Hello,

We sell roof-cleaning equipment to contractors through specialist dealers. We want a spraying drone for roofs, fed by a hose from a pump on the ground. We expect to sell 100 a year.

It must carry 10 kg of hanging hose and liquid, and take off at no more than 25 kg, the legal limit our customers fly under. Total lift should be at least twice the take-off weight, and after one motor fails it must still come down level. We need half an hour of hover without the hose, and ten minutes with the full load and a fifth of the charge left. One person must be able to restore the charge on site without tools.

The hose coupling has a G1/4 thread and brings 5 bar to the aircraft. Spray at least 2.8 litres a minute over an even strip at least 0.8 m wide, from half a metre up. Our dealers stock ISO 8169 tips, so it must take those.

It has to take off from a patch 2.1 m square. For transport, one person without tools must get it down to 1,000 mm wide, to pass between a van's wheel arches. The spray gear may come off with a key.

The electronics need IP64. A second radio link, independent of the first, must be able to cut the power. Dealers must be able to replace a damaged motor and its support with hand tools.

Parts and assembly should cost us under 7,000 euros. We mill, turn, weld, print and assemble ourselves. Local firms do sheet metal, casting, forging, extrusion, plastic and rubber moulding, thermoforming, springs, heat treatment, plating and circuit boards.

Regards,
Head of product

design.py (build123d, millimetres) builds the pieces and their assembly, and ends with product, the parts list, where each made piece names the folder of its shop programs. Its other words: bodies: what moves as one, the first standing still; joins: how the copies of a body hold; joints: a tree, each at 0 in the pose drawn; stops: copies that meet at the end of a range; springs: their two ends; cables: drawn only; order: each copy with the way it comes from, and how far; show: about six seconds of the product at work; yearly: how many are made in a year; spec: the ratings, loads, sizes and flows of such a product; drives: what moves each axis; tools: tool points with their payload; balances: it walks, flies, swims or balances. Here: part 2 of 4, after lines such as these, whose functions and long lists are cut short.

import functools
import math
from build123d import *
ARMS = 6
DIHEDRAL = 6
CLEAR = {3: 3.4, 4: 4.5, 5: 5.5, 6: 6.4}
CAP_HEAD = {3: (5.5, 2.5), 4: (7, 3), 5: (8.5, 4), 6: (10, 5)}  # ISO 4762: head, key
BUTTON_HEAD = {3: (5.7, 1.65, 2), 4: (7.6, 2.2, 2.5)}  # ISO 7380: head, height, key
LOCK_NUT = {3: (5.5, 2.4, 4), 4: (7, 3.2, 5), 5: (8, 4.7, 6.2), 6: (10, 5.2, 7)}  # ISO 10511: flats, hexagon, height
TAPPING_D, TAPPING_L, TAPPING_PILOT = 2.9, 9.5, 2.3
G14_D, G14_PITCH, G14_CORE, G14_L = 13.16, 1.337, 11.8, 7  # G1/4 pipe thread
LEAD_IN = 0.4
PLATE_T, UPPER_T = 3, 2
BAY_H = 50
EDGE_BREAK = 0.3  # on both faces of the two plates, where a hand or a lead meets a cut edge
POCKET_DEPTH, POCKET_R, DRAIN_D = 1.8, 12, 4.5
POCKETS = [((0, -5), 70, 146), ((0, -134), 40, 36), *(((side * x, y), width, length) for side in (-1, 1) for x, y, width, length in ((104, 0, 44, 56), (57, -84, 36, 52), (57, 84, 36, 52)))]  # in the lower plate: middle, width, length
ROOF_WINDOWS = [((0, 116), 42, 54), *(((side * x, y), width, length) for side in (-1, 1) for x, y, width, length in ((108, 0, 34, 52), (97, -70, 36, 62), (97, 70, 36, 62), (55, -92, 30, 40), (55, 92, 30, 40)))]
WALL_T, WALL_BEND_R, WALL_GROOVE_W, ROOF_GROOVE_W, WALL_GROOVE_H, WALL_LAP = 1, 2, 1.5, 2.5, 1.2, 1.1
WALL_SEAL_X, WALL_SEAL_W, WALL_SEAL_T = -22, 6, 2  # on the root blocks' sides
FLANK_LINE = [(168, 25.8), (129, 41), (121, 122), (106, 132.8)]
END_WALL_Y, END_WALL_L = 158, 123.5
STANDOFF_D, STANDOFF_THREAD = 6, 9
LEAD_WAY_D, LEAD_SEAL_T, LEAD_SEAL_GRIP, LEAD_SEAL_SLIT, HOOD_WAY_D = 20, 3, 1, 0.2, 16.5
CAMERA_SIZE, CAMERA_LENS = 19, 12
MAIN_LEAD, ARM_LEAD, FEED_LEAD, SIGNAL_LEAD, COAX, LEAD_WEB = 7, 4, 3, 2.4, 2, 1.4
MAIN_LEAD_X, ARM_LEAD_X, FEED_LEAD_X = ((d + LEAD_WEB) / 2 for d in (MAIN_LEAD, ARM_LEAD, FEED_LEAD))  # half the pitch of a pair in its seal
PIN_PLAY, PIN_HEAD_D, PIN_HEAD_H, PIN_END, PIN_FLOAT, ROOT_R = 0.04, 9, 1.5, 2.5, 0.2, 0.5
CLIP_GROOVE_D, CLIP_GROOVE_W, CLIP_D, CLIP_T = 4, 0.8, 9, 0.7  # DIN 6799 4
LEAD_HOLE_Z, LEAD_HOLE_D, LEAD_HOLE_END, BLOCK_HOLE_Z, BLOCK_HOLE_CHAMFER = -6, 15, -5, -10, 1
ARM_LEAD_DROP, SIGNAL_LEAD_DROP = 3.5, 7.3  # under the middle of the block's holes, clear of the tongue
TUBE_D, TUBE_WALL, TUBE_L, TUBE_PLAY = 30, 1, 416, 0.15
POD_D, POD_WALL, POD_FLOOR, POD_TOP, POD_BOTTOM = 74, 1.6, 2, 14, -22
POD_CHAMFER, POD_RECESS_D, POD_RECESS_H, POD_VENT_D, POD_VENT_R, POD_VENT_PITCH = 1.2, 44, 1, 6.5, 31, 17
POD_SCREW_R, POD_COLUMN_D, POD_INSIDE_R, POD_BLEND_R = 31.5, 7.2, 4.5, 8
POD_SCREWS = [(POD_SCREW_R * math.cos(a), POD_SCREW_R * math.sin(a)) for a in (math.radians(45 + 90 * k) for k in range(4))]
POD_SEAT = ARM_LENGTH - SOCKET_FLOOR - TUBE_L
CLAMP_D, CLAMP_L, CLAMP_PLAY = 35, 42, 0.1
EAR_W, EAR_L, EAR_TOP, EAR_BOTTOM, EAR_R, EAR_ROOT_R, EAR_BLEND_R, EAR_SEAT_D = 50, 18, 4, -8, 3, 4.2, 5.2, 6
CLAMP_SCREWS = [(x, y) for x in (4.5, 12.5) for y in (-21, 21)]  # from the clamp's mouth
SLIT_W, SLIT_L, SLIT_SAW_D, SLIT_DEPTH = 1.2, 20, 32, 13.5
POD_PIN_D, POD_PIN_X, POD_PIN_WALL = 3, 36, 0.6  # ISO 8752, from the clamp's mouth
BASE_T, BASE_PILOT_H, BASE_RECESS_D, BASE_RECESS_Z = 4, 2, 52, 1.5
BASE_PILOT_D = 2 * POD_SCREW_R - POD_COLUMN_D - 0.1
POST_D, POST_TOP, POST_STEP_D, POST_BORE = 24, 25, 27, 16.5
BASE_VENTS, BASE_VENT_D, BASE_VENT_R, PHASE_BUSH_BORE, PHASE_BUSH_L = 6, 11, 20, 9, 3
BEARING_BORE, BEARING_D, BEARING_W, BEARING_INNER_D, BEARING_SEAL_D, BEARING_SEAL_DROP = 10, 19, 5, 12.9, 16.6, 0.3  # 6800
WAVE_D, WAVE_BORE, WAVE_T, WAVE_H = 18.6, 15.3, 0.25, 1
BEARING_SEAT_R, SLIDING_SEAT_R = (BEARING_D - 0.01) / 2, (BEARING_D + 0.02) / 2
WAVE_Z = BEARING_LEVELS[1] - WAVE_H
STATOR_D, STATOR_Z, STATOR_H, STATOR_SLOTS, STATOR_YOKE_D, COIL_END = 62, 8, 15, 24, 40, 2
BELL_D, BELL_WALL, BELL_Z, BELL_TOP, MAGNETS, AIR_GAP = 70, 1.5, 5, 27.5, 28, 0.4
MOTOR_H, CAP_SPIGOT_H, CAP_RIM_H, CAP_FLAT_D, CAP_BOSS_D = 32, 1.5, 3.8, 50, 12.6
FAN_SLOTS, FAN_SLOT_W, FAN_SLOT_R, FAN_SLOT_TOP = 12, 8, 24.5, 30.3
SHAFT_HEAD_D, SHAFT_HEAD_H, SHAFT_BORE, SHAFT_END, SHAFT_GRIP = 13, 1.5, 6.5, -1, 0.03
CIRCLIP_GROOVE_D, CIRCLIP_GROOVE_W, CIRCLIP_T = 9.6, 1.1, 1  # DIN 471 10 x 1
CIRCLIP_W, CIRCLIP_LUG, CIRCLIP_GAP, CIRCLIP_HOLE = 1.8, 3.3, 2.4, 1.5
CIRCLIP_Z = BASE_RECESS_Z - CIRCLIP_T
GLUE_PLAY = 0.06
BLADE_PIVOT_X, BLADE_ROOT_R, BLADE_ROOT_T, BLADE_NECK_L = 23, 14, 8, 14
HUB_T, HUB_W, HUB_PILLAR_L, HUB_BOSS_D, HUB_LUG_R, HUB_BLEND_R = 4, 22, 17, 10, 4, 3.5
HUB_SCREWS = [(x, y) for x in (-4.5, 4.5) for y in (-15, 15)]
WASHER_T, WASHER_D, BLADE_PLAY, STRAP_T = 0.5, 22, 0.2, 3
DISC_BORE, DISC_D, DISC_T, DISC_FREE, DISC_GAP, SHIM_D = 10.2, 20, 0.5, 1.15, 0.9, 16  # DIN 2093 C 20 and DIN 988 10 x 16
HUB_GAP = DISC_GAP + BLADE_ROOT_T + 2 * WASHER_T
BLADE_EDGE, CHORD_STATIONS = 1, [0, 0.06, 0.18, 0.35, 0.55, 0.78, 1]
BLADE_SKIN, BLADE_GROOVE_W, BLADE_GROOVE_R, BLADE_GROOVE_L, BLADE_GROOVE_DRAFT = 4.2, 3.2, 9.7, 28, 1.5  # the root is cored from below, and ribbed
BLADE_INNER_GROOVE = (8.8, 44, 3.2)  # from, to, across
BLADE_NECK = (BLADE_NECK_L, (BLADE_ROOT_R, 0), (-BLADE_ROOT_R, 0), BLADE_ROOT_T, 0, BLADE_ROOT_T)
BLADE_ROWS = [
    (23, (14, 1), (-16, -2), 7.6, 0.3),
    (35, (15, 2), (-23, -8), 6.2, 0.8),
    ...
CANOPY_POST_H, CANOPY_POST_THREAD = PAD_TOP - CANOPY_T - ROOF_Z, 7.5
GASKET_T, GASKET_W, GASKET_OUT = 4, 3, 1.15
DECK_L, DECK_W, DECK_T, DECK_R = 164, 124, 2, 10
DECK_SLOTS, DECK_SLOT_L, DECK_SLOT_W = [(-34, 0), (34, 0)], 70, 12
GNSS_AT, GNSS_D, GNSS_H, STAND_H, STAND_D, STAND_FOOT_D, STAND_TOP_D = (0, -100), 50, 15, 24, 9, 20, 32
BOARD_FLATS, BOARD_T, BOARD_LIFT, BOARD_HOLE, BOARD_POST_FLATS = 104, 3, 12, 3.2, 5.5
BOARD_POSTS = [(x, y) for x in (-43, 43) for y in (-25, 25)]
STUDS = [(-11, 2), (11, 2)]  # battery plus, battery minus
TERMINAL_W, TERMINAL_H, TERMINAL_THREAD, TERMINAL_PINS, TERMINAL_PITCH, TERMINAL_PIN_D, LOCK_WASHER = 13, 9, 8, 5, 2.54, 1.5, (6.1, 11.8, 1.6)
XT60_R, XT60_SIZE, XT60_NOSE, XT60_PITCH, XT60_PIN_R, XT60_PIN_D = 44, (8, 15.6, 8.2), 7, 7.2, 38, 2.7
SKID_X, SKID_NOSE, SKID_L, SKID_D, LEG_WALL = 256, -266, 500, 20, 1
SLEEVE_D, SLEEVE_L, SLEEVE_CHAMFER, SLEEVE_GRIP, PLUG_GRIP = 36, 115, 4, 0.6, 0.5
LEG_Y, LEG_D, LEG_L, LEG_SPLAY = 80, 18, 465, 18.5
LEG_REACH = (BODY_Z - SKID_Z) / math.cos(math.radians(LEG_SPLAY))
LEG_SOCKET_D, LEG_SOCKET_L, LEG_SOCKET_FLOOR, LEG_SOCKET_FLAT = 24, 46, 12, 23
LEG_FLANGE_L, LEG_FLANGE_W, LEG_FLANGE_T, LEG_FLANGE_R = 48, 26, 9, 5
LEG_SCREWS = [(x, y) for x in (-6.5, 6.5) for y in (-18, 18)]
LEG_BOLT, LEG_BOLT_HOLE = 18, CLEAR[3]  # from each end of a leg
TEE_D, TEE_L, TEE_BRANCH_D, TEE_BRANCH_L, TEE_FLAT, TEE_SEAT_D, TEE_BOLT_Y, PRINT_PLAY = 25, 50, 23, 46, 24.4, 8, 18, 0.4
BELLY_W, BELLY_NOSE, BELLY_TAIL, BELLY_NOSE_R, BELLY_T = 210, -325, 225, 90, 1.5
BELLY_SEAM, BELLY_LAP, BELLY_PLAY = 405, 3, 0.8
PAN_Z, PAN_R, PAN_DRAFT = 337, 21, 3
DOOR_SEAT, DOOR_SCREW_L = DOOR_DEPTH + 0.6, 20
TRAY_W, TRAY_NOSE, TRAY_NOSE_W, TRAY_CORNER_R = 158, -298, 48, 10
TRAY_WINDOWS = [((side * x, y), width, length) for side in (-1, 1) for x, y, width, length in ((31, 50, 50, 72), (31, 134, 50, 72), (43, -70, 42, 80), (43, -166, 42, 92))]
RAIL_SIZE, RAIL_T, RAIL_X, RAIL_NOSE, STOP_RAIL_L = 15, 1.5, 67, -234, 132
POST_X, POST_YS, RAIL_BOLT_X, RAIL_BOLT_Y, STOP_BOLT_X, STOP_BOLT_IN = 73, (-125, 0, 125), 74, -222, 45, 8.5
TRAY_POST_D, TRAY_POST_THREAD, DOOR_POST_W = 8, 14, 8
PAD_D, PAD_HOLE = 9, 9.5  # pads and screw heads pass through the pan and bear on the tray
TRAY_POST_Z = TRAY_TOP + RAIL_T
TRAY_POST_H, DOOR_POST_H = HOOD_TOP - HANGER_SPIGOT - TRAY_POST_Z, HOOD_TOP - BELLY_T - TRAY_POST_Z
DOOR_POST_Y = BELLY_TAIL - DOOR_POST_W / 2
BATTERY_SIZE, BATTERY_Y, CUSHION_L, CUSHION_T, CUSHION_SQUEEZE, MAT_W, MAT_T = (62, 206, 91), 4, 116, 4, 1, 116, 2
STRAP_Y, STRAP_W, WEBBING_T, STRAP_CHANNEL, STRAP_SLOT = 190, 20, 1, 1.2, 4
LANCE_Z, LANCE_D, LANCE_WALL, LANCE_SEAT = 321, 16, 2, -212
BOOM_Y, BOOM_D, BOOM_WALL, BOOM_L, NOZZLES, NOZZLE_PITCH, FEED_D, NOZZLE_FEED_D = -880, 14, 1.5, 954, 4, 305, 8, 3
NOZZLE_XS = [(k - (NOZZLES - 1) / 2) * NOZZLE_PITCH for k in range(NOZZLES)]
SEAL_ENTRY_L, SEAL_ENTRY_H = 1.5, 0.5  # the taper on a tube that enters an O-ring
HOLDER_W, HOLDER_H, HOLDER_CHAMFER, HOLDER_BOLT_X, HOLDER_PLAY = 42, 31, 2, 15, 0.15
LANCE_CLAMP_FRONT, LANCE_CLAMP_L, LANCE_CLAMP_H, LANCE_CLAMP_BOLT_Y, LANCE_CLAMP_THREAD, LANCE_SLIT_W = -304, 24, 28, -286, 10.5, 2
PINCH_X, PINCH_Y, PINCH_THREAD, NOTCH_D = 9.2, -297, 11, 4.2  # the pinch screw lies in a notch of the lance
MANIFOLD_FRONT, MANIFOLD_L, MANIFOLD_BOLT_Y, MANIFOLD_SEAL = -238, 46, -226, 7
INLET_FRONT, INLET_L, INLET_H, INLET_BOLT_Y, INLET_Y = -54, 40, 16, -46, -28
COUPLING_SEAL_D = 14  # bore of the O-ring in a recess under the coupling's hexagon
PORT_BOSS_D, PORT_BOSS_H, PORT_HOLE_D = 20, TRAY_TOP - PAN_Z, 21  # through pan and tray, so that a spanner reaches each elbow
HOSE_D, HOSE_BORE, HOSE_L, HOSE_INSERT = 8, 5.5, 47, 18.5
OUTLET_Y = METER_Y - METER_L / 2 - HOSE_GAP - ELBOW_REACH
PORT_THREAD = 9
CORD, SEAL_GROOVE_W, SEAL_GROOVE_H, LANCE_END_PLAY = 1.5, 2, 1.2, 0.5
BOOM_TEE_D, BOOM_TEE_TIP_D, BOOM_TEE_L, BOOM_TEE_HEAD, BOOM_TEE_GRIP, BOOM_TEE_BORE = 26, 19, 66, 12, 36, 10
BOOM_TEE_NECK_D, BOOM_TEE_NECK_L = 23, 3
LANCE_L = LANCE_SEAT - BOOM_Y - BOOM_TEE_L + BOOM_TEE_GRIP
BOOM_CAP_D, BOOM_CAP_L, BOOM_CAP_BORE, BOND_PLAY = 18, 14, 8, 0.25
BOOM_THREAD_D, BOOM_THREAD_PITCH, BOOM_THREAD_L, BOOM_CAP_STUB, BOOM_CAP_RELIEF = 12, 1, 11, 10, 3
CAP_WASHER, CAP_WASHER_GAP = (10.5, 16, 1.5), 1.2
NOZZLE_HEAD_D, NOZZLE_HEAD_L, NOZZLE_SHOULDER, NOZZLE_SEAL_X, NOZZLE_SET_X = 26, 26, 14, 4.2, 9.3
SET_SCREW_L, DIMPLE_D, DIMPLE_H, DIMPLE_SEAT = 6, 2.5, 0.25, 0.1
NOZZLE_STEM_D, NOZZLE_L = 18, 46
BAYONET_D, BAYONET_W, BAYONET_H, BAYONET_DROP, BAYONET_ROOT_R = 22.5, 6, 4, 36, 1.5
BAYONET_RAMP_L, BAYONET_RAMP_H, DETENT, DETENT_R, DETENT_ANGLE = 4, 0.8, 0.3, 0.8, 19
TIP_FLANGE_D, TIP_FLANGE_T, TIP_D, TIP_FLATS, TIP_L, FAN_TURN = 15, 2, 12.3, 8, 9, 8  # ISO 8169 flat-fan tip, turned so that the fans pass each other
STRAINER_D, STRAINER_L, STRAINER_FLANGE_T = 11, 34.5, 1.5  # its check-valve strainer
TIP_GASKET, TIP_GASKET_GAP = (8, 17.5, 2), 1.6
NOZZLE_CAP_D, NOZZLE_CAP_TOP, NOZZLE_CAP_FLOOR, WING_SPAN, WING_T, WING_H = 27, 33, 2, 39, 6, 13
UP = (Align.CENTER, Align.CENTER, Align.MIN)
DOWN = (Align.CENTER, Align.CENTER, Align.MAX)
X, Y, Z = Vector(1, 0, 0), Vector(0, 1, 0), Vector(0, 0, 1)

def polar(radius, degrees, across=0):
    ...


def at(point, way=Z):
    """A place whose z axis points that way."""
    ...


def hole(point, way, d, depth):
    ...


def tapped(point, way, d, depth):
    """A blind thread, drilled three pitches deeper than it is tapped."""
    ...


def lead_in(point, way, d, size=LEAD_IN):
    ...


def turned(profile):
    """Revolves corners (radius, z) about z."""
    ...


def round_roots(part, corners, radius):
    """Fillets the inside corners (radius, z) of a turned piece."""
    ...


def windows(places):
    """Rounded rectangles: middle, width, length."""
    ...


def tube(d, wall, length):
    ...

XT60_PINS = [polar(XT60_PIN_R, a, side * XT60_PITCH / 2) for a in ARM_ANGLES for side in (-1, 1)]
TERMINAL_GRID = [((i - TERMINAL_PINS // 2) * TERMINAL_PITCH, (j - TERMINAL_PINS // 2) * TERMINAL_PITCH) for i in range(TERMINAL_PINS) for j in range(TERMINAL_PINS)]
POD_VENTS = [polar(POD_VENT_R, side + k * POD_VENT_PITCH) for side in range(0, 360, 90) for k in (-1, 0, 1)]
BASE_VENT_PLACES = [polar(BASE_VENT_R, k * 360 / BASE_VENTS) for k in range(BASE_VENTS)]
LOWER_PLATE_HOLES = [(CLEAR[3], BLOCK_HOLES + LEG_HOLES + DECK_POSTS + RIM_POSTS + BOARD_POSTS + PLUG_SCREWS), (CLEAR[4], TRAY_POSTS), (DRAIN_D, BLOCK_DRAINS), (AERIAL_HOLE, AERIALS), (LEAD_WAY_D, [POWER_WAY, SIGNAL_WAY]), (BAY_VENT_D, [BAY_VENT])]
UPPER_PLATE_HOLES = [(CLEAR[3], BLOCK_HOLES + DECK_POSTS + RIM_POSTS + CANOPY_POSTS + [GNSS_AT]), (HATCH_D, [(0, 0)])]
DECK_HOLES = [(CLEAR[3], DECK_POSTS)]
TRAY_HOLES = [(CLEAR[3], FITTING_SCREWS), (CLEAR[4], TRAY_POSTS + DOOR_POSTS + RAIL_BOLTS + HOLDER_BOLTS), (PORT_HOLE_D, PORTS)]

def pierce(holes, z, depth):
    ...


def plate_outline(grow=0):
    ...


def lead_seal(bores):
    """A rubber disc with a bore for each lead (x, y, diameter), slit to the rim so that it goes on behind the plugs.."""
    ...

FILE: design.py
def make_arm_lead_seal():
    return lead_seal([(ARM_LEAD_DROP, -ARM_LEAD_X, ARM_LEAD), (ARM_LEAD_DROP, ARM_LEAD_X, ARM_LEAD), (SIGNAL_LEAD_DROP, 0, SIGNAL_LEAD)])


def make_main_lead_seal():
    return lead_seal([(side * MAIN_LEAD_X, 0, MAIN_LEAD) for side in (-1, 1)])


def make_valve_lead_seal():
    return lead_seal([(side * FEED_LEAD_X, 0, FEED_LEAD) for side in (-1, 1)])


# ---------------------------------------------------------------- pod, motor and propeller

RISING = Rot(0, -DIHEDRAL, 0)
CLAMP_MOUTH = -POD_SEAT - CLAMP_L


def pod_plan():
    with BuildSketch() as plan:
        Circle(POD_D / 2)
        Rectangle(-CLAMP_MOUTH, CLAMP_D, align=(Align.MAX, Align.CENTER))
        fillet([v for v in plan.vertices() if -POD_D / 2 < v.X < 0], POD_BLEND_R)
    return plan.sketch


def pod_room():
    with BuildSketch() as room:
        Circle(POD_D / 2 - POD_WALL)
        with Locations(*POD_SCREWS):
            Circle(POD_COLUMN_D / 2, mode=Mode.SUBTRACT)
        with PolarLocations(POD_SCREW_R, len(POD_SCREWS), 45):
            Rectangle(POD_COLUMN_D, POD_COLUMN_D, align=(Align.MIN, Align.CENTER), mode=Mode.SUBTRACT)
        offset(amount=-POD_INSIDE_R)
        offset(amount=POD_INSIDE_R)
    return room.sketch


def clamp_ears():
    """Seen from above, along the tube."""
    with BuildSketch() as ears:
        with Locations((CLAMP_MOUTH, 0)):
            Rectangle(EAR_L, EAR_W, align=(Align.MIN, Align.CENTER))
            Rectangle(CLAMP_L, CLAMP_D, align=(Align.MIN, Align.CENTER))
        fillet([v for v in ears.vertices() if abs(v.X - CLAMP_MOUTH - EAR_L) < 0.1 and abs(v.Y) < EAR_W / 2 - 1], EAR_ROOT_R)
        fillet([v for v in ears.vertices() if abs(v.Y) > EAR_W / 2 - 1], EAR_R)
    return ears.sketch


def clamp_section():
    with BuildSketch() as section:
        Circle(CLAMP_D / 2)
        with Locations((0, EAR_BOTTOM)):
            Rectangle(EAR_W, EAR_TOP - EAR_BOTTOM, align=(Align.CENTER, Align.MIN))
        fillet([v for v in section.vertices() if abs(v.X) < EAR_W / 2 - 1], EAR_BLEND_R)
    return section.sketch


def make_motor_pod():
    """A cup for the speed controller, with a slit clamp and a cross pin on the rising arm. The vents in its floor let air in and water out."""
    with BuildPart() as clamp:
        extrude(Plane.YZ.offset(CLAMP_MOUTH) * clamp_section(), CLAMP_L)
        extrude(clamp_ears(), CLAMP_D, both=True, mode=Mode.INTERSECT)
        with BuildSketch():
            with Locations(*((CLAMP_MOUTH, side * (SLIT_DEPTH + SLIT_SAW_D / 2)) for side in (-1, 1))):
                SlotCenterToCenter(2 * SLIT_L, SLIT_SAW_D)
        extrude(amount=SLIT_W / 2, both=True, mode=Mode.SUBTRACT)
        for x, y in CLAMP_SCREWS:
            hole((CLAMP_MOUTH + x, y, EAR_TOP), Z, EAR_SEAT_D, CLAMP_D)
            hole((CLAMP_MOUTH + x, y, 0), Z, CLEAR[3], CLAMP_D)
            hole((CLAMP_MOUTH + x, y, 0), -Z, 3, CLAMP_D)
        hole((CLAMP_MOUTH, 0, 0), X, TUBE_D + CLAMP_PLAY, CLAMP_L)
        lead_in((CLAMP_MOUTH, 0, 0), X, TUBE_D + CLAMP_PLAY)
        hole((CLAMP_MOUTH + POD_PIN_X, -CLAMP_D, 0), Y, POD_PIN_D, 2 * CLAMP_D)
    with BuildPart() as pod:
        extrude(Plane.XY.offset(POD_BOTTOM) * pod_plan(), POD_TOP - POD_BOTTOM)
        chamfer(pod.edges().group_by(Axis.Z)[0], POD_CHAMFER)
        split(bisect_by=Plane(RISING * at((-POD_SEAT, 0, 0), X)))
        add(RISING * clamp.part)
        extrude(Plane.XY.offset(POD_BOTTOM + POD_FLOOR) * pod_room(), POD_TOP - POD_BOTTOM, mode=Mode.SUBTRACT)
        with Locations(RISING * at((-POD_SEAT, 0, LEAD_HOLE_Z), X)):
            Cylinder(LEAD_HOLE_D / 2, POD_SEAT / 2, align=UP, mode=Mode.SUBTRACT)
        pierce([(CLEAR[3], POD_SCREWS)], POD_BOTTOM, POD_TOP - POD_BOTTOM)
        pierce([(POD_VENT_D, POD_VENTS)], POD_BOTTOM, POD_FLOOR)
        hole((0, 0, POD_BOTTOM), Z, POD_RECESS_D, POD_RECESS_H)
    return pod.part


BASE_PROFILE = [
    (BASE_RECESS_D / 2, -BASE_PILOT_H), (BASE_PILOT_D / 2 - LEAD_IN, -BASE_PILOT_H), (BASE_PILOT_D / 2, LEAD_IN - BASE_PILOT_H), (BASE_PILOT_D / 2, 0), (POD_D / 2, 0),
    (POD_D / 2, BASE_T - 1), (POD_D / 2 - 1, BASE_T), (POST_STEP_D / 2, BASE_T), (POST_STEP_D / 2, STATOR_Z), ((POST_D - GLUE_PLAY) / 2, STATOR_Z),
    ((POST_D - GLUE_PLAY) / 2, POST_TOP - LEAD_IN), ((POST_D - GLUE_PLAY) / 2 - LEAD_IN, POST_TOP),
    (SLIDING_SEAT_R + LEAD_IN, POST_TOP), (SLIDING_SEAT_R, POST_TOP - LEAD_IN), (SLIDING_SEAT_R, WAVE_Z), (POST_BORE / 2, WAVE_Z),
    (POST_BORE / 2, BASE_RECESS_Z + BEARING_W), (BEARING_SEAT_R, BASE_RECESS_Z + BEARING_W), (BEARING_SEAT_R, BASE_RECESS_Z + LEAD_IN), (BEARING_SEAT_R + LEAD_IN, BASE_RECESS_Z),
    (BASE_RECESS_D / 2, BASE_RECESS_Z),
]
CAP_SPIGOT_R = BELL_D / 2 - BELL_WALL - GLUE_PLAY / 2
CAP_PROFILE = [
    (BEARING_BORE / 2, POST_TOP), (CAP_BOSS_D / 2, POST_TOP), (CAP_BOSS_D / 2, BELL_TOP - CAP_SPIGOT_H), (CAP_SPIGOT_R - LEAD_IN, BELL_TOP - CAP_SPIGOT_H),
    (CAP_SPIGOT_R, BELL_TOP - CAP_SPIGOT_H + LEAD_IN), (CAP_SPIGOT_R, BELL_TOP), (BELL_D / 2, BELL_TOP), (BELL_D / 2, BELL_TOP + CAP_RIM_H), (CAP_FLAT_D / 2, MOTOR_H), (BEARING_BORE / 2, MOTOR_H),
]
SHAFT_PROFILE = [
    (SHAFT_BORE / 2, MOTOR_H + SHAFT_HEAD_H), ((SHAFT_HEAD_D - PIN_PLAY) / 2, MOTOR_H + SHAFT_HEAD_H), ((SHAFT_HEAD_D - PIN_PLAY) / 2, MOTOR_H), ((BEARING_BORE + SHAFT_GRIP) / 2, MOTOR_H),
    ((BEARING_BORE + SHAFT_GRIP) / 2, POST_TOP), (BEARING_BORE / 2, POST_TOP), (BEARING_BORE / 2, CIRCLIP_Z + CIRCLIP_GROOVE_W), (CIRCLIP_GROOVE_D / 2, CIRCLIP_Z + CIRCLIP_GROOVE_W),
    (CIRCLIP_GROOVE_D / 2, CIRCLIP_Z), (BEARING_BORE / 2, CIRCLIP_Z), (BEARING_BORE / 2, SHAFT_END + LEAD_IN), (BEARING_BORE / 2 - LEAD_IN, SHAFT_END), (SHAFT_BORE / 2, SHAFT_END),
]


def make_motor_base():
    """Its post carries the stator outside and both bearings inside: the lower one is pressed, the upper one preloaded by a wave washer. Air rises through its web."""
    with BuildPart() as base:
        turned(BASE_PROFILE)
        pierce([(3, POD_SCREWS), (BASE_VENT_D, BASE_VENT_PLACES)], 0, BASE_T)
    return base.part


def fan_slots():
    with BuildSketch(Plane.XY.offset(POST_TOP)) as slots:
        with PolarLocations(FAN_SLOT_R + BELL_D / 8, FAN_SLOTS):
            SlotCenterToCenter(BELL_D / 4, FAN_SLOT_W)
    return slots.sketch


def make_bell_cap():
    """Closed on top against rain; the slots under it are a fan, which draws air through pod and stator and throws it out at the rim."""
    with BuildPart() as cap:
        turned(CAP_PROFILE)
        lead_in((0, 0, MOTOR_H), -Z, BEARING_BORE)
        extrude(fan_slots(), FAN_SLOT_TOP - POST_TOP, mode=Mode.SUBTRACT)
        pierce([(3, HUB_SCREWS)], POST_TOP, MOTOR_H)
    return cap.part


def make_motor_shaft():
    """Hollow. Its head and its circlip carry the thrust; the head also centres the hub."""
    with BuildPart() as shaft:
        turned(SHAFT_PROFILE)
        round_roots(shaft, [((BEARING_BORE + SHAFT_GRIP) / 2, MOTOR_H)], ROOT_R)
    return shaft.part


BLADE_PIVOTS = [(BLADE_PIVOT_X, 0), (-BLADE_PIVOT_X, 0)]


def hub_plan():
    with BuildSketch() as plan:
        SlotCenterToCenter(2 * BLADE_PIVOT_X, HUB_W)
        RectangleRounded(2 * (HUB_SCREWS[-1][0] + HUB_LUG_R), 2 * (HUB_SCREWS[-1][1] + HUB_LUG_R), HUB_LUG_R - 0.5)
        fillet([v for v in plan.vertices() if abs(v.X) < BLADE_PIVOT_X - 1 and abs(v.Y) < HUB_W / 2 + 0.1], HUB_BLEND_R)
    return plan.sketch


def make_prop_hub():
    """The blades swing on its two bosses until their necks meet its pillar; the strap is screwed down solid on all three."""
    with BuildPart() as hub:
        extrude(hub_plan(), HUB_T)
        Box(HUB_PILLAR_L, HUB_W, HUB_T + HUB_GAP, align=UP)
        with Locations(*BLADE_PIVOTS):
            Cylinder((HUB_BOSS_D - BLADE_PLAY) / 2, HUB_T + HUB_GAP, align=UP)
        pierce([(5, BLADE_PIVOTS), (CLEAR[3], HUB_SCREWS), (SHAFT_HEAD_D, [(0, 0)])], 0, HUB_T + HUB_GAP)
        lead_in((0, 0, 0), Z, SHAFT_HEAD_D)
    return hub.part


def make_hub_strap():
    with BuildPart() as strap:
        with BuildSketch():
            SlotCenterToCenter(2 * BLADE_PIVOT_X, HUB_W)
        extrude(amount=STRAP_T)
        pierce([(CLEAR[5], BLADE_PIVOTS)], 0, STRAP_T)
    return strap.part


def blade_curve(side, x, lead, trail, thick, camber, edge=BLADE_EDGE):
    """An aerofoil's top (side 1), mean line (0) or underside (-1), from the leading edge to the trailing edge."""
    points = []
    for s in CHORD_STATIONS:
        fullness = math.sin(math.pi * s**0.65)
        rise = 4 * camber * s * (1 - s) + side * (edge + (thick - edge) * fullness) / 2
        points.append(Vector(x, lead[0] + s * (trail[0] - lead[0]), lead[1] + s * (trail[1] - lead[1]) + rise))
    return Edge.make_spline(points, parameters=CHORD_STATIONS)


def blade_section(*row):
    """A cambered aerofoil between two narrow lands, where the mould parts."""
    top, bottom = blade_curve(1, *row), blade_curve(-1, *row)
    return Face(Wire([top, Edge.make_line(top @ 1, bottom @ 1), bottom, Edge.make_line(bottom @ 0, top @ 0)]))


def blade_grooves():
    start, end, across = BLADE_INNER_GROOVE
    with BuildSketch(Plane.XY.offset(-BLADE_ROOT_T)) as grooves:
        with BuildLine(mode=Mode.PRIVATE) as round_the_eye:
            FilletPolyline((BLADE_GROOVE_L, BLADE_GROOVE_R), (-BLADE_GROOVE_R, BLADE_GROOVE_R), (-BLADE_GROOVE_R, -BLADE_GROOVE_R), (BLADE_GROOVE_L, -BLADE_GROOVE_R), radius=BLADE_GROOVE_R - 0.5)
        SlotArc(round_the_eye.wire(), BLADE_GROOVE_W)
        with Locations(*(((start + end) / 2, side * across) for side in (-1, 1))):
            SlotCenterToCenter(end - start, BLADE_GROOVE_W)
    return grooves.sketch


@functools.cache
def make_blade_ccw():
    """Blades are weighed and fitted in pairs within 0.05 g, and each rotor is then balanced."""
    with BuildPart() as blade:
        with BuildSketch():
            Circle(BLADE_ROOT_R)
            Rectangle(BLADE_NECK_L, 2 * BLADE_ROOT_R, align=(Align.MIN, Align.CENTER))
            Circle(HUB_BOSS_D / 2, mode=Mode.SUBTRACT)
        extrude(amount=BLADE_ROOT_T / 2, both=True)
        loft([blade_section(*BLADE_NECK), blade_section(*BLADE_ROWS[0])], ruled=True)
        loft([blade_section(*row) for row in BLADE_ROWS])
        grooves = extrude(blade_grooves(), BLADE_ROOT_T + 1, dir=Z, taper=BLADE_GROOVE_DRAFT, mode=Mode.PRIVATE)
        add(grooves & Pos(0, 0, -BLADE_SKIN) * blade.part, mode=Mode.SUBTRACT)
    return blade.part


def make_blade_cw():
    with BuildPart() as blade:
        add(mirror(make_blade_ccw(), Plane.XZ, mode=Mode.PRIVATE))
    return blade.part


# ---------------------------------------------------------------- legs and skids

SPLAYED = Rot(0, LEG_SPLAY, 0)  # the lower plate, seen from a right leg


def leg_flange():
    with BuildSketch(Plane.XY.offset(-LEG_FLANGE_T)) as flange:
        RectangleRounded(LEG_FLANGE_W, LEG_FLANGE_L, LEG_FLANGE_R)
    return flange.sketch


def leg_boss():
    with BuildSketch(Plane.XY.offset(-LEG_SOCKET_L)) as boss:
        Circle(LEG_SOCKET_D / 2)
        Rectangle(LEG_SOCKET_D, LEG_SOCKET_FLAT, mode=Mode.INTERSECT)
    return boss.sketch


def make_leg_socket():
    """z is the leg's axis; the flange is a wedge that lies on the lower plate."""
    with BuildPart() as socket:
        extrude(leg_flange(), 2 * LEG_FLANGE_T)
        extrude(leg_boss(), LEG_SOCKET_L - LEG_FLANGE_T)
        split(bisect_by=Plane(SPLAYED), keep=Keep.BOTTOM)
        hole((0, 0, -LEG_SOCKET_L), Z, LEG_D + TUBE_PLAY, LEG_SOCKET_L - LEG_SOCKET_FLOOR)
        lead_in((0, 0, -LEG_SOCKET_L), Z, LEG_D + TUBE_PLAY)
        hole((0, -LEG_D, -LEG_SOCKET_FLOOR - LEG_BOLT), Y, LEG_BOLT_HOLE, 2 * LEG_D)
        with Locations(*(SPLAYED * Pos(x, y) for x, y in LEG_SCREWS)):
            Cylinder(3 / 2, 2 * LEG_FLANGE_T, align=DOWN, mode=Mode.SUBTRACT)
    return socket.part


def make_leg():
    with BuildPart() as leg:
        tube(LEG_D, LEG_WALL, LEG_L)
        for z in (LEG_BOLT, LEG_L - LEG_BOLT):
            hole((0, -LEG_D, z), Y, LEG_BOLT_HOLE, 2 * LEG_D)
    return leg.part


def make_skid():
    with BuildPart() as skid:
        tube(SKID_D, LEG_WALL, SKID_L)
        for y in (-LEG_Y, LEG_Y):
            hole((-SKID_D, 0, y + TEE_BOLT_Y - SKID_NOSE), X, LEG_BOLT_HOLE, 2 * SKID_D)
    return skid.part


TEE_FLOOR = LEG_REACH - LEG_SOCKET_FLOOR - LEG_L


def make_skid_tee():
    """The skid runs along y, the leg up z."""
    with BuildPart() as tee:
        Cylinder(TEE_D / 2, TEE_L, rotation=(90, 0, 0))
        chamfer(tee.edges().filter_by(GeomType.CIRCLE), 1)
        Cylinder(TEE_BRANCH_D / 2, TEE_BRANCH_L, align=UP)
        chamfer(tee.edges().group_by(Axis.Z)[-1], 1)
        for way, centre in ((X, Vector(0, TEE_BOLT_Y, 0)), (Y, Vector(0, 0, TEE_FLOOR + LEG_BOLT))):
            with Locations(at(centre, way)):  # flat seats for a bolt's head and nut
                Cylinder(TEE_SEAT_D / 2, TEE_FLAT)
            for side in (way, -way):
                hole(centre + side * TEE_FLAT / 2, side, TEE_SEAT_D, TEE_D)
            hole(centre - way * TEE_D, way, CLEAR[3], 2 * TEE_D)
        hole((0, -TEE_L, 0), Y, SKID_D + PRINT_PLAY, 2 * TEE_L)
        hole((0, 0, TEE_FLOOR), Z, LEG_D + PRINT_PLAY, TEE_BRANCH_L)
        for side in (-1, 1):
            lead_in((0, side * TEE_L / 2, 0), -side * Y, SKID_D + PRINT_PLAY)
        lead_in((0, 0, TEE_BRANCH_L), -Z, LEG_D + PRINT_PLAY)
    return tee.part


SLEEVE_WALL = (SLEEVE_D - SKID_D + SLEEVE_GRIP) / 2


def make_skid_sleeve():
    with BuildPart() as sleeve:
        tube(SLEEVE_D, SLEEVE_WALL, SLEEVE_L)
        chamfer(sleeve.edges().filter_by(GeomType.CIRCLE).sort_by(SortBy.RADIUS)[-2:], SLEEVE_CHAMFER)
    return sleeve.part


# ---------------------------------------------------------------- lance and boom

LANCE_DROP = PAN_Z - LANCE_Z
PORT_DEPTH = PORT_BOSS_H + LANCE_DROP + FEED_D / 2 + 1


def holder_front(height):
    with BuildSketch(Plane.XZ) as front:
        Rectangle(HOLDER_W, height, align=(Align.CENTER, Align.MAX))
        chamfer(front.vertices().group_by(Axis.Y)[0], HOLDER_CHAMFER)
    return front.sketch


def holder(length, height, bolt_y, port_y=None, tapped_from_above=False):
    """A block under the pan, from its front face at y = 0, with the boss for a port. Its two bolts pass through pads, which bear on the tray."""
    bolts = [(x, bolt_y) for x in (-HOLDER_BOLT_X, HOLDER_BOLT_X)]
    extrude(holder_front(height), -length)
    if port_y:
        with Locations((0, port_y)):
            Cylinder(PORT_BOSS_D / 2, PORT_BOSS_H, align=UP)
    with Locations(*bolts):
        Cylinder(PAD_D / 2, BELLY_T, align=UP)
    for x, y in bolts:
        if tapped_from_above:
            tapped((x, y, BELLY_T), -Z, 4, LANCE_CLAMP_THREAD)
        else:
            hole((x, y, BELLY_T), -Z, CLEAR[4], height + BELLY_T)


def make_lance_clamp():
    """A pinch screw, worked from below, draws the slit shut on the lance."""
    with BuildPart() as clamp:
        holder(LANCE_CLAMP_L, LANCE_CLAMP_H, LANCE_CLAMP_BOLT_Y - LANCE_CLAMP_FRONT, tapped_from_above=True)
        for d, depth in ((CLEAR[4], LANCE_CLAMP_H - PINCH_THREAD), (4, LANCE_CLAMP_H)):
            hole((PINCH_X, PINCH_Y - LANCE_CLAMP_FRONT, -LANCE_CLAMP_H), Z, d, depth)
        hole((0, 0, -LANCE_DROP), Y, LANCE_D + CLAMP_PLAY, LANCE_CLAMP_L)
        lead_in((0, 0, -LANCE_DROP), Y, LANCE_D + CLAMP_PLAY)
        with Locations((0, 0, -LANCE_DROP)):
            Box(HOLDER_W, LANCE_CLAMP_L, LANCE_SLIT_W, align=(Align.MIN, Align.MIN, Align.CENTER), mode=Mode.SUBTRACT)
    return clamp.part


def make_manifold():
    """Takes the lance's end in an O-ring, and the outlet elbow in a G1/4 port."""
    port = OUTLET_Y - MANIFOLD_FRONT
    with BuildPart() as manifold:
        holder(MANIFOLD_L, HOLDER_H, MANIFOLD_BOLT_Y - MANIFOLD_FRONT, port)
        hole((0, 0, -LANCE_DROP), Y, LANCE_D + HOLDER_PLAY, LANCE_SEAT + LANCE_END_PLAY - MANIFOLD_FRONT)
        lead_in((0, 0, -LANCE_DROP), Y, LANCE_D + HOLDER_PLAY)
        hole((0, MANIFOLD_SEAL - SEAL_GROOVE_W / 2, -LANCE_DROP), Y, LANCE_D + 2 * SEAL_GROOVE_H, SEAL_GROOVE_W)
        hole((0, 0, -LANCE_DROP), Y, FEED_D, port)
        hole((0, port, PORT_BOSS_H), -Z, G14_D, PORT_THREAD)
        hole((0, port, PORT_BOSS_H), -Z, G14_CORE, PORT_DEPTH)
    return manifold.part


def make_inlet_block():
    """G1/4 right through: the ground hose's coupling below, on an O-ring, and an elbow above."""
    with BuildPart() as inlet:
        holder(INLET_L, INLET_H, INLET_BOLT_Y - INLET_FRONT, INLET_Y - INLET_FRONT)
        for d, depth in ((G14_D, INLET_H + PORT_BOSS_H), (COUPLING_SEAL_D + 2 * CORD, SEAL_GROOVE_H)):
            hole((0, INLET_Y - INLET_FRONT, -INLET_H), Z, d, depth)
    return inlet.part


NOTCH_Z = LANCE_L + PINCH_Y - LANCE_SEAT


def seal_entry(d, z, way):
    """The taper at a tube's end z, which eases it into an O-ring; way is 1 at its upper end."""
    return [(d / 2 - SEAL_ENTRY_H, z), (d / 2, z - way * SEAL_ENTRY_L)]


def make_lance():
    """Its notch keeps it from turning, and from being pushed out by the liquid."""
    bore = LANCE_D / 2 - LANCE_WALL
    with BuildPart() as lance:
        turned([(bore, 0), (bore, LANCE_L), *seal_entry(LANCE_D, LANCE_L, 1), (LANCE_D / 2, 0)])
        hole((PINCH_X, -LANCE_D, NOTCH_Z), Y, NOTCH_D, 2 * LANCE_D)
    return lance.part


BOOM_TEE_PROFILE = [(0, -BOOM_TEE_HEAD), (BOOM_TEE_D / 2 - 3, -BOOM_TEE_HEAD), (BOOM_TEE_D / 2, 3 - BOOM_TEE_HEAD), (BOOM_TEE_D / 2, BOOM_TEE_HEAD + 4), (BOOM_TEE_TIP_D / 2, BOOM_TEE_L), (0, BOOM_TEE_L)]


def make_boom_tee():
    """Origin on the boom's axis; z runs back along the lance."""
    with BuildPart() as tee:
        turned(BOOM_TEE_PROFILE)
        with BuildSketch(Plane.XY.offset(BOOM_TEE_HEAD)):  # the neck between head and cone
            Circle(BOOM_TEE_D)
            Circle(BOOM_TEE_NECK_D / 2, mode=Mode.SUBTRACT)
        extrude(amount=BOOM_TEE_NECK_L, mode=Mode.SUBTRACT)
        hole((0, 0, BOOM_TEE_L), -Z, LANCE_D + BOND_PLAY, BOOM_TEE_GRIP)
        lead_in((0, 0, BOOM_TEE_L), -Z, LANCE_D + BOND_PLAY)
        hole((0, 0, BOOM_TEE_L), -Z, BOOM_TEE_BORE, BOOM_TEE_L)
        hole((-BOOM_TEE_D, 0, 0), X, BOOM_D + BOND_PLAY, 2 * BOOM_TEE_D)
    return tee.part


BOOM_FEEDS = [(BOOM_L / 2, Y, FEED_D), *((BOOM_L / 2 + x, X, NOZZLE_FEED_D) for x in NOZZLE_XS)]  # along the boom, side, diameter


BOOM_DIMPLES = [BOOM_L / 2 + x - math.copysign(NOZZLE_SET_X, x) for x in NOZZLE_XS]  # inboard of each nozzle, clear of the caps' threads


def make_boom():
    """A flat-bottomed dimple for each nozzle's set screw puts the nozzle over its feed hole; both ends are tapped for the caps."""
    bore = BOOM_D / 2 - BOOM_WALL
    with BuildPart() as boom:
        turned([(bore, 0), (bore, BOOM_L), *seal_entry(BOOM_D, BOOM_L, 1), *seal_entry(BOOM_D, 0, -1)[::-1]])
        for z, way, d in BOOM_FEEDS:
            hole((0, 0, z), way, d, BOOM_D)
        for z, way, d in BOOM_FEEDS[1:]:  # the O-rings slide over these
            lead_in(Z * z + way * BOOM_D / 2, -way, d)
        for z in BOOM_DIMPLES:
            hole((-BOOM_D / 2, 0, z), X, DIMPLE_D, DIMPLE_H)
        for z, way in ((0, Z), (BOOM_L, -Z)):
            hole((0, 0, z), way, BOOM_THREAD_D, BOOM_THREAD_L)
    return boom.part


BOOM_CAP_PROFILE = [
    (0, BOOM_CAP_STUB), (BOOM_THREAD_D / 2 - 0.7, BOOM_CAP_STUB), (BOOM_THREAD_D / 2, BOOM_CAP_STUB - 0.7), (BOOM_THREAD_D / 2, BOOM_CAP_RELIEF), (CAP_WASHER[0] / 2, BOOM_CAP_RELIEF), (CAP_WASHER[0] / 2, 0),
    (BOOM_CAP_D / 2, 0), (BOOM_CAP_D / 2, LEAD_IN - BOOM_CAP_L), (BOOM_CAP_D / 2 - LEAD_IN, -BOOM_CAP_L), (0, -BOOM_CAP_L),
]


def make_boom_cap():
    """A knurled plug, screwed in on a washer; it comes out for flushing, and to let the nozzles off."""
    with BuildPart() as cap:
        turned(BOOM_CAP_PROFILE)
        hole((0, 0, BOOM_CAP_STUB), -Z, BOOM_CAP_BORE, BOOM_CAP_STUB + BOOM_CAP_L - BOOM_CAP_RELIEF)
    return cap.part


BAYONET_Z = -BAYONET_DROP - BAYONET_H
STRAINER_ROOM = STRAINER_FLANGE_T + STRAINER_L + 0.5


def nozzle_head():
    with BuildSketch(Plane.YZ) as head:
        Circle(NOZZLE_HEAD_D / 2)
        Rectangle(NOZZLE_HEAD_D, NOZZLE_SHOULDER, align=(Align.CENTER, Align.MAX))
    return head.sketch


def bayonet_lugs():
    with BuildSketch(Plane.XY.offset(BAYONET_Z)) as lugs:
        Circle(BAYONET_D / 2)
        Rectangle(BAYONET_D, BAYONET_W, mode=Mode.INTERSECT)
        Circle(NOZZLE_STEM_D / 2)
        fillet([v for v in lugs.vertices() if abs(math.hypot(v.X, v.Y) - NOZZLE_STEM_D / 2) < 0.01 and abs(v.Y) > 1], BAYONET_ROOT_R)
    return lugs.sketch

def make_nozzle_body():
    """Slides on the boom, which runs along x; two O-rings seal its feed hole and a set screw holds it. Two lugs on its stem take the cap."""
    with BuildPart() as body:
        extrude(nozzle_head(), NOZZLE_HEAD_L / 2, both=True)
        turned([(0, -NOZZLE_SHOULDER), (NOZZLE_STEM_D / 2, -NOZZLE_SHOULDER), (NOZZLE_STEM_D / 2, LEAD_IN - NOZZLE_L), (NOZZLE_STEM_D / 2 - LEAD_IN, -NOZZLE_L), (0, -NOZZLE_L)])
        extrude(bayonet_lugs(), BAYONET_H)
        hole((-NOZZLE_HEAD_L / 2, 0, 0), X, BOOM_D + HOLDER_PLAY, NOZZLE_HEAD_L)
        for side in (-1, 1):
            lead_in((side * NOZZLE_HEAD_L / 2, 0, 0), -side * X, BOOM_D + HOLDER_PLAY)
            hole((side * NOZZLE_SEAL_X - SEAL_GROOVE_W / 2, 0, 0), X, BOOM_D + 2 * SEAL_GROOVE_H, SEAL_GROOVE_W)
        for d, depth in ((TIP_FLANGE_D + BOND_PLAY, STRAINER_FLANGE_T), (STRAINER_D + 0.5, STRAINER_ROOM), (NOZZLE_FEED_D + 1, NOZZLE_L)):
            hole((0, 0, -NOZZLE_L), Z, d, depth)
        hole((NOZZLE_SET_X, 0, 0), Z, 3, NOZZLE_HEAD_D)
    return body.part


TIP_SEAT = NOZZLE_L + TIP_GASKET_GAP + TIP_FLANGE_T


def tip_section(play=0):
    """Its flats lie along the fan."""
    with BuildSketch() as section:
        Circle((TIP_D + play) / 2)
        Rectangle(TIP_D + play, TIP_FLATS + play, mode=Mode.INTERSECT)
    return section.sketch


def make_nozzle_cap():
    """A quarter-turn wing cap. Ramps draw it onto the gasket, the lugs click past two detents and meet the ends of their grooves, and its floor keys the tip."""
    bottom, reach, half = -TIP_SEAT - NOZZLE_CAP_FLOOR, (BAYONET_D + PRINT_PLAY) / 2, (BAYONET_W + PRINT_PLAY) / 2
    with BuildPart() as way:  # the room that one lug passes through
        with Locations((-half, -half, BAYONET_Z - PRINT_PLAY)):
            Box(BAYONET_D, BAYONET_D, BAYONET_H + PRINT_PLAY, align=Align.MIN)
        with BuildSketch(Plane.XZ):
            Polygon((-half, -BAYONET_DROP), (half + BAYONET_RAMP_L, -BAYONET_DROP), (half, BAYONET_RAMP_H - BAYONET_DROP), (half, -NOZZLE_CAP_TOP), (-half, -NOZZLE_CAP_TOP), align=None)
        extrude(amount=BAYONET_D, dir=Y)
        Cylinder(reach, 2 * NOZZLE_L, mode=Mode.INTERSECT)
        hole((*polar(BAYONET_D / 2 - DETENT + DETENT_R, DETENT_ANGLE), 0), -Z, 2 * DETENT_R, NOZZLE_L)
    with BuildPart() as cap:
        with Locations((0, 0, bottom)):
            Cylinder(NOZZLE_CAP_D / 2, -NOZZLE_CAP_TOP - bottom, align=UP)
        fillet(cap.edges().group_by(Axis.Z)[0], 3)
        with BuildSketch(Plane.XZ):
            with Locations((0, -NOZZLE_CAP_TOP - 1 - WING_H / 2)):
                RectangleRounded(WING_SPAN, WING_H, WING_H / 3)
        extrude(amount=WING_T / 2, both=True)
        hole((0, 0, -NOZZLE_CAP_TOP), -Z, NOZZLE_STEM_D + 2 * PRINT_PLAY, NOZZLE_L + TIP_GASKET_GAP - NOZZLE_CAP_TOP)
        hole((0, 0, -NOZZLE_CAP_TOP), -Z, TIP_FLANGE_D + PRINT_PLAY, TIP_SEAT - NOZZLE_CAP_TOP)
        with PolarLocations(0, 2):
            add(way.part, mode=Mode.SUBTRACT)
        extrude(Pos(0, 0, bottom) * Rot(0, 0, FAN_TURN) * tip_section(PRINT_PLAY), NOZZLE_CAP_FLOOR, mode=Mode.SUBTRACT)
    return cap.part


# ---------------------------------------------------------------- centre body

WALL_H = BAY_H + 2 * WALL_LAP
WALL_TURNS = [Rot(0, 0, 0), Rot(0, 180, 0), Rot(0, 0, 180), Rot(180, 0, 0)]


def flank_line():
    with BuildLine() as line:
        FilletPolyline(*FLANK_LINE, radius=WALL_BEND_R + WALL_T / 2)
    return line.wire()


def wall_lines():
    """The middle lines of the six walls between the root blocks."""
    return [turn * flank_line() for turn in WALL_TURNS] + [Wire([Edge.make_line((-END_WALL_L / 2, y), (END_WALL_L / 2, y))]) for y in (-END_WALL_Y, END_WALL_Y)]


def grooved_plate(thickness, holes, groove, cut_outs, depth):
    """Lies with its pockets and the grooves for the walls on top. Its rim, pockets, windows and ways for leads are chamfered."""
    with BuildPart() as plate:
        extrude(plate_outline(), thickness)
        pierce([(d, places) for d, places in holes if d >= LEAD_WAY_D], 0, thickness)
        extrude(Pos(0, 0, thickness) * windows(cut_outs), -depth, mode=Mode.SUBTRACT)
        levels = plate.edges().group_by(Axis.Z)
        chamfer(levels[0] + levels[-1], EDGE_BREAK)
        pierce([(d, places) for d, places in holes if d < LEAD_WAY_D], 0, thickness)
        for line in wall_lines():
            extrude(Pos(0, 0, thickness) * Face(line.offset_2d(groove / 2)), WALL_GROOVE_H, dir=-Z, mode=Mode.SUBTRACT)
    return plate.part


def make_lower_plate():
    return grooved_plate(PLATE_T, LOWER_PLATE_HOLES, WALL_GROOVE_W, POCKETS, POCKET_DEPTH)


def make_upper_plate():
    """Its grooves are wide, so that it finds all six walls at once."""
    return grooved_plate(UPPER_T, UPPER_PLATE_HOLES, ROOF_GROOVE_W, ROOF_WINDOWS, UPPER_T)


def make_flank_wall():
    """The same piece, turned over, serves all four flanks."""
    with BuildPart() as wall:
        with BuildSketch():
            trace(flank_line().edges(), WALL_T)
        extrude(amount=WALL_H / 2, both=True)
    return wall.part


def make_rear_wall():
    with BuildPart() as wall:
        with BuildSketch():
            Rectangle(END_WALL_L, WALL_H)
        extrude(amount=WALL_T)
    return wall.part


def make_front_wall():
    with BuildPart() as wall:
        add(make_rear_wall())
        hole((0, 0, 0), Z, CAMERA_LENS + 0.4, WALL_T)
    return wall.part


def make_wall_seal():
    """A wall's end presses into it.."""
    with BuildPart() as seal:
        Box(WALL_SEAL_W, BAY_H, WALL_SEAL_T, align=UP)
    return seal.part


def post(d, length, thread, depth):
    """A round post, tapped at both ends."""
    with BuildPart() as part:
        Cylinder(d / 2, length, align=UP)
        chamfer(part.edges().filter_by(GeomType.CIRCLE), LEAD_IN / 2)
        tapped((0, 0, 0), Z, thread, depth)
        tapped((0, 0, length), -Z, thread, depth)
    return part.part


def make_standoff():
    return post(STANDOFF_D, BAY_H, 3, STANDOFF_THREAD)


def make_canopy_post():
    return post(STANDOFF_D, CANOPY_POST_H, 3, CANOPY_POST_THREAD)


def make_gasket():
    """The canopy's skirt wedges on its outer edge."""
    with BuildPart() as gasket:
        extrude(plate_outline(GASKET_OUT), GASKET_T)
        extrude(plate_outline(GASKET_OUT - GASKET_W), GASKET_T, mode=Mode.SUBTRACT)
    return gasket.part


def deck_outline():
    with BuildSketch() as outline:
        RectangleRounded(DECK_L, DECK_W, DECK_R)
    return outline.sketch


def deck_slots():
    with BuildSketch() as slots:
        with Locations(*DECK_SLOTS):
            SlotOverall(DECK_SLOT_L, DECK_SLOT_W, rotation=90)
    return slots.sketch


def make_deck():
    with BuildPart() as deck:
        extrude(deck_outline(), DECK_T)
        extrude(deck_slots(), DECK_T, mode=Mode.SUBTRACT)
        pierce(DECK_HOLES, 0, DECK_T)
    return deck.part


def make_gnss_stand():
    """Holds the satellite receiver and its compass under the front of the dome, away from the main leads."""
    with BuildPart() as stand:
        turned([(0, 0), (STAND_FOOT_D / 2, 0), (STAND_FOOT_D / 2, 2), (STAND_D / 2, 7), (STAND_D / 2, STAND_H - 9), (STAND_TOP_D / 2, STAND_H - 2), (STAND_TOP_D / 2, STAND_H), (0, STAND_H)])
        hole((0, 0, 0), Z, TAPPING_PILOT, TAPPING_L - 0.5)
    return stand.part


def make_distribution_board():
    """One flat faces each arm."""
    with BuildPart() as board:
        with BuildSketch():
            RegularPolygon(BOARD_FLATS / 2, ARMS, major_radius=False, rotation=30)
        extrude(amount=BOARD_T)
        pierce([(BOARD_HOLE, BOARD_POSTS), (TERMINAL_PIN_D, [(x + dx, y + dy) for x, y in STUDS for dx, dy in TERMINAL_GRID]), (XT60_PIN_D, XT60_PINS)], 0, BOARD_T)
    return board.part


# ---------------------------------------------------------------- battery tray

STRAP_X = BATTERY_SIZE[0] + STRAP_SLOT / 2 - WEBBING_T / 2
STRAP_WAY = STRAP_W + 4


def tray_outline():
    half = [(TRAY_NOSE_W / 2, TRAY_NOSE), (TRAY_W / 2, RAIL_NOSE), (TRAY_W / 2, BELLY_TAIL)]
    with BuildSketch() as outline:
        Polygon(*half, *((-x, y) for x, y in reversed(half)), align=None)
        fillet([v for v in outline.vertices() if v.Y < 0], TRAY_CORNER_R)
    return outline.sketch


def make_tray():
    """A channel in its underside lets the strap pass over the pan."""
    with BuildPart() as tray:
        extrude(tray_outline(), PLATE_T)
        extrude(windows(TRAY_WINDOWS), PLATE_T, mode=Mode.SUBTRACT)
        with BuildSketch():
            with Locations((-STRAP_X, STRAP_Y), (STRAP_X, STRAP_Y)):
                SlotOverall(STRAP_WAY, STRAP_SLOT, rotation=90)
        extrude(amount=PLATE_T, mode=Mode.SUBTRACT)
        with Locations((0, STRAP_Y)):
            Box(2 * STRAP_X, STRAP_WAY, STRAP_CHANNEL, align=UP, mode=Mode.SUBTRACT)
        pierce(TRAY_HOLES, 0, PLATE_T)
    return tray.part


def rail(length, holes):
    """An angle along z, its foot along x."""
    with BuildPart() as part:
        with BuildSketch():
            Rectangle(RAIL_SIZE, RAIL_T, align=(Align.MIN, Align.MIN))
            Rectangle(RAIL_T, RAIL_SIZE, align=(Align.MIN, Align.MIN))
        extrude(amount=length)
        for x, z in holes:
            hole((x, 0, z), Y, CLEAR[4], RAIL_T)
    return part.part


RAIL_L = BELLY_TAIL - RAIL_NOSE
RAIL_STATIONS = [(RAIL_BOLT_X - RAIL_X, RAIL_BOLT_Y), *((POST_X - RAIL_X, y) for y in POST_YS), (POST_X - RAIL_X, DOOR_POST_Y)]
LEFT_RAIL_HOLES = [(x, y - RAIL_NOSE) for x, y in RAIL_STATIONS]
RIGHT_RAIL_HOLES = [(x, BELLY_TAIL - y) for x, y in RAIL_STATIONS]
STOP_RAIL_HOLES = [(STOP_BOLT_IN, STOP_RAIL_L / 2 + x) for x in (-STOP_BOLT_X, STOP_BOLT_X)]


def make_left_rail():
    return rail(RAIL_L, LEFT_RAIL_HOLES)


def make_right_rail():
    return rail(RAIL_L, RIGHT_RAIL_HOLES)


def make_stop_rail():
    return rail(STOP_RAIL_L, STOP_RAIL_HOLES)


def make_cushion():
    """Lies between the packs and the stop rail, the bulkhead's lip or the door's rib."""
    with BuildPart() as cushion:
        Box(CUSHION_L, RAIL_SIZE, CUSHION_T, align=UP)
    return cushion.part


def make_mat():
    """Keeps the packs off the tray's edges."""
    with BuildPart() as mat:
        Box(MAT_W, BATTERY_SIZE[1], MAT_T, align=UP)
    return mat.part


def make_tray_post():
    return post(TRAY_POST_D, TRAY_POST_H, 4, TRAY_POST_THREAD)


def make_door_post():
    with BuildPart() as part:
        Box(DOOR_POST_W, DOOR_POST_W, DOOR_POST_H, align=UP)
        tapped((0, 0, 0), Z, 4, TRAY_POST_THREAD)
        tapped((0, 0, DOOR_POST_H), -Z, 4, TRAY_POST_THREAD)
        hole((0, -DOOR_POST_W, BELLY_SEAM - TRAY_POST_Z), Y, 4, 2 * DOOR_POST_W)
    return part.part


def make_hose():
    with BuildPart() as hose:
        tube(HOSE_D, (HOSE_D - HOSE_BORE) / 2, HOSE_L)
    return hose.part


# ---------------------------------------------------------------- bought: fasteners


def key_socket(top, flats, depth):
    with BuildSketch(Plane.XY.offset(top)) as hexagon:
        RegularPolygon(flats / 2, 6, major_radius=False)
    extrude(hexagon.sketch, -depth, mode=Mode.SUBTRACT)


def shank(d, length):
    tip = 0.12 * d
    return [(0, -length), (d / 2 - tip, -length), (d / 2, tip - length), (d / 2, 0)]


@functools.cache
def cap_screw(d, length):
    head, key = CAP_HEAD[d]
    with BuildPart() as screw:
        turned([*shank(d, length), (head / 2, 0), (head / 2, 0.9 * d), (0.45 * head, d), (0, d)])
        key_socket(d, key, 0.55 * d)
    return screw.part


@functools.cache
def button_screw(d, length):
    head, height, key = BUTTON_HEAD[d]
    with BuildPart() as screw:
        turned([*shank(d, length), (head / 2, 0), (head / 2, 0.15 * height), (0.455 * head, 0.4 * height), (0.23 * head, height), (0, height)])
        key_socket(height, key, 0.6 * height)
    return screw.part


@functools.cache
def lock_nut(d):
    flats, hexagon, height = LOCK_NUT[d]
    with BuildPart() as nut:
        with BuildSketch():
            RegularPolygon(flats / 2, 6, major_radius=False)
        extrude(amount=hexagon)
        turned([(0, hexagon), (0.47 * flats, hexagon), (0.4 * flats, height), (0, height)])
        hole((0, 0, 0), Z, d, height)
    return nut.part


def make_tapping_screw():
    with BuildPart() as screw:
        turned([(0, -TAPPING_L), (0.3, -TAPPING_L), (TAPPING_D / 2, 2.3 - TAPPING_L), (TAPPING_D / 2, 0), (2.75, 0), (2.75, 1.4), (1.8, 2.4), (0, 2.4)])
        with Locations((0, 0, 2.4)), PolarLocations(0, 2, angular_range=180):
            Box(2.8, 0.6, 1.2, align=DOWN, mode=Mode.SUBTRACT)
    return screw.part


def make_set_screw():
    with BuildPart() as screw:
        turned([*shank(3, SET_SCREW_L), (0, 0)])
        key_socket(0, 1.5, 2)
    return screw.part


def make_thumb_screw():
    with BuildPart() as screw:
        turned([*shank(4, DOOR_SCREW_L), (4, 0), (4, 6), (7.6, 6), (8, 6.4), (8, 9.1), (7.6, 9.5), (0, 9.5)])
    return screw.part


def make_e_clip():
    """Open toward -x."""
    with BuildPart() as clip:
        with BuildSketch():
            Circle(CLIP_D / 2)
            Circle(CLIP_GROOVE_D / 2, mode=Mode.SUBTRACT)
            Rectangle(CLIP_D, 0.84 * CLIP_GROOVE_D, align=(Align.MAX, Align.CENTER), mode=Mode.SUBTRACT)
        extrude(amount=CLIP_T)
    return clip.part


def make_circlip():
    inner = CIRCLIP_GROOVE_D / 2
    with BuildPart() as ring:
        with BuildSketch():
            with Locations((0, 0.2 * CIRCLIP_W)):
                Circle(inner + 0.8 * CIRCLIP_W)
            with Locations((0, -0.6 * inner)):
                Rectangle(CIRCLIP_GAP + 4 * CIRCLIP_HOLE, inner + CIRCLIP_LUG, align=(Align.CENTER, Align.MAX))
            Circle(inner + CIRCLIP_LUG, mode=Mode.INTERSECT)
            Circle(inner, mode=Mode.SUBTRACT)
            Rectangle(CIRCLIP_GAP, 2 * CIRCLIP_GROOVE_D, align=(Align.CENTER, Align.MAX), mode=Mode.SUBTRACT)
            with Locations(*((side * (CIRCLIP_GAP / 2 + CIRCLIP_HOLE), -inner - 0.8 * CIRCLIP_HOLE) for side in (-1, 1))):
                Circle(CIRCLIP_HOLE / 2, mode=Mode.SUBTRACT)
        extrude(amount=CIRCLIP_T)
    return ring.part


def make_wave_washer():
    """Drawn at its working height, where it presses with 25 N."""
    wave = (WAVE_H - WAVE_T) / 2
    rims = [Edge.make_spline([(*polar(d / 2, a), wave + polar(wave, 3 * a)[0]) for a in range(0, 360, 10)], periodic=True) for d in (WAVE_BORE, WAVE_D)]
    with BuildPart() as washer:
        extrude(Face.make_surface_from_curves(*rims), WAVE_T, dir=Z)
    return washer.part


def make_spring_pin():
    with BuildPart() as pin:
        Cylinder(POD_PIN_D / 2, CLAMP_D)
        chamfer(pin.edges().filter_by(GeomType.CIRCLE), POD_PIN_WALL / 2)
        Cylinder(POD_PIN_D / 2 - POD_PIN_WALL, CLAMP_D, mode=Mode.SUBTRACT)
        Box(0.6 * POD_PIN_WALL, POD_PIN_D, CLAMP_D, align=(Align.CENTER, Align.MAX, Align.CENTER), mode=Mode.SUBTRACT)
    return pin.part


def make_disc_spring():
    """Drawn unloaded; in its gap it presses a blade's root with 190 N."""
    with BuildPart() as disc:
        turned([(DISC_D / 2, 0), (DISC_D / 2, DISC_T), (DISC_BORE / 2, DISC_FREE), (DISC_BORE / 2, DISC_FREE - DISC_T)])
    return disc.part


def ring(bore, outside, height):
    with BuildPart() as part:
        tube(outside, (outside - bore) / 2, height)
    return part.part


def o_ring(bore):
    with BuildPart() as part:
        Torus((bore + CORD) / 2, CORD / 2)
    return part.part


def hexagon(flats, bore, height):
    with BuildPart() as part:
        with BuildSketch():
            RegularPolygon(flats / 2, 6, major_radius=False)
            Circle(bore / 2, mode=Mode.SUBTRACT)
        extrude(amount=height)
    return part.part


def make_board_post():
    with BuildPart() as part:
        Cylinder(0.59 * BOARD_POST_FLATS, BOARD_LIFT, align=UP)
        chamfer(part.edges().filter_by(GeomType.CIRCLE), 0.08 * BOARD_POST_FLATS)
        with BuildSketch():
            RegularPolygon(BOARD_POST_FLATS / 2, 6, major_radius=False, rotation=30)
        extrude(amount=BOARD_LIFT, mode=Mode.INTERSECT)
        hole((0, 0, 0), Z, 3, BOARD_LIFT)
    return part.part


def make_skid_plug():
    r = (SKID_D + PLUG_GRIP) / 2 - LEG_WALL
    with BuildPart() as plug:
        turned([(0, -3), (SKID_D / 2 - 1, -3), (SKID_D / 2, -2), (SKID_D / 2, 0), (r, 0), (r, 10), (r - 1, 12), (r - 2, 12), (r - 2, 0), (0, 0)])
    return plug.part
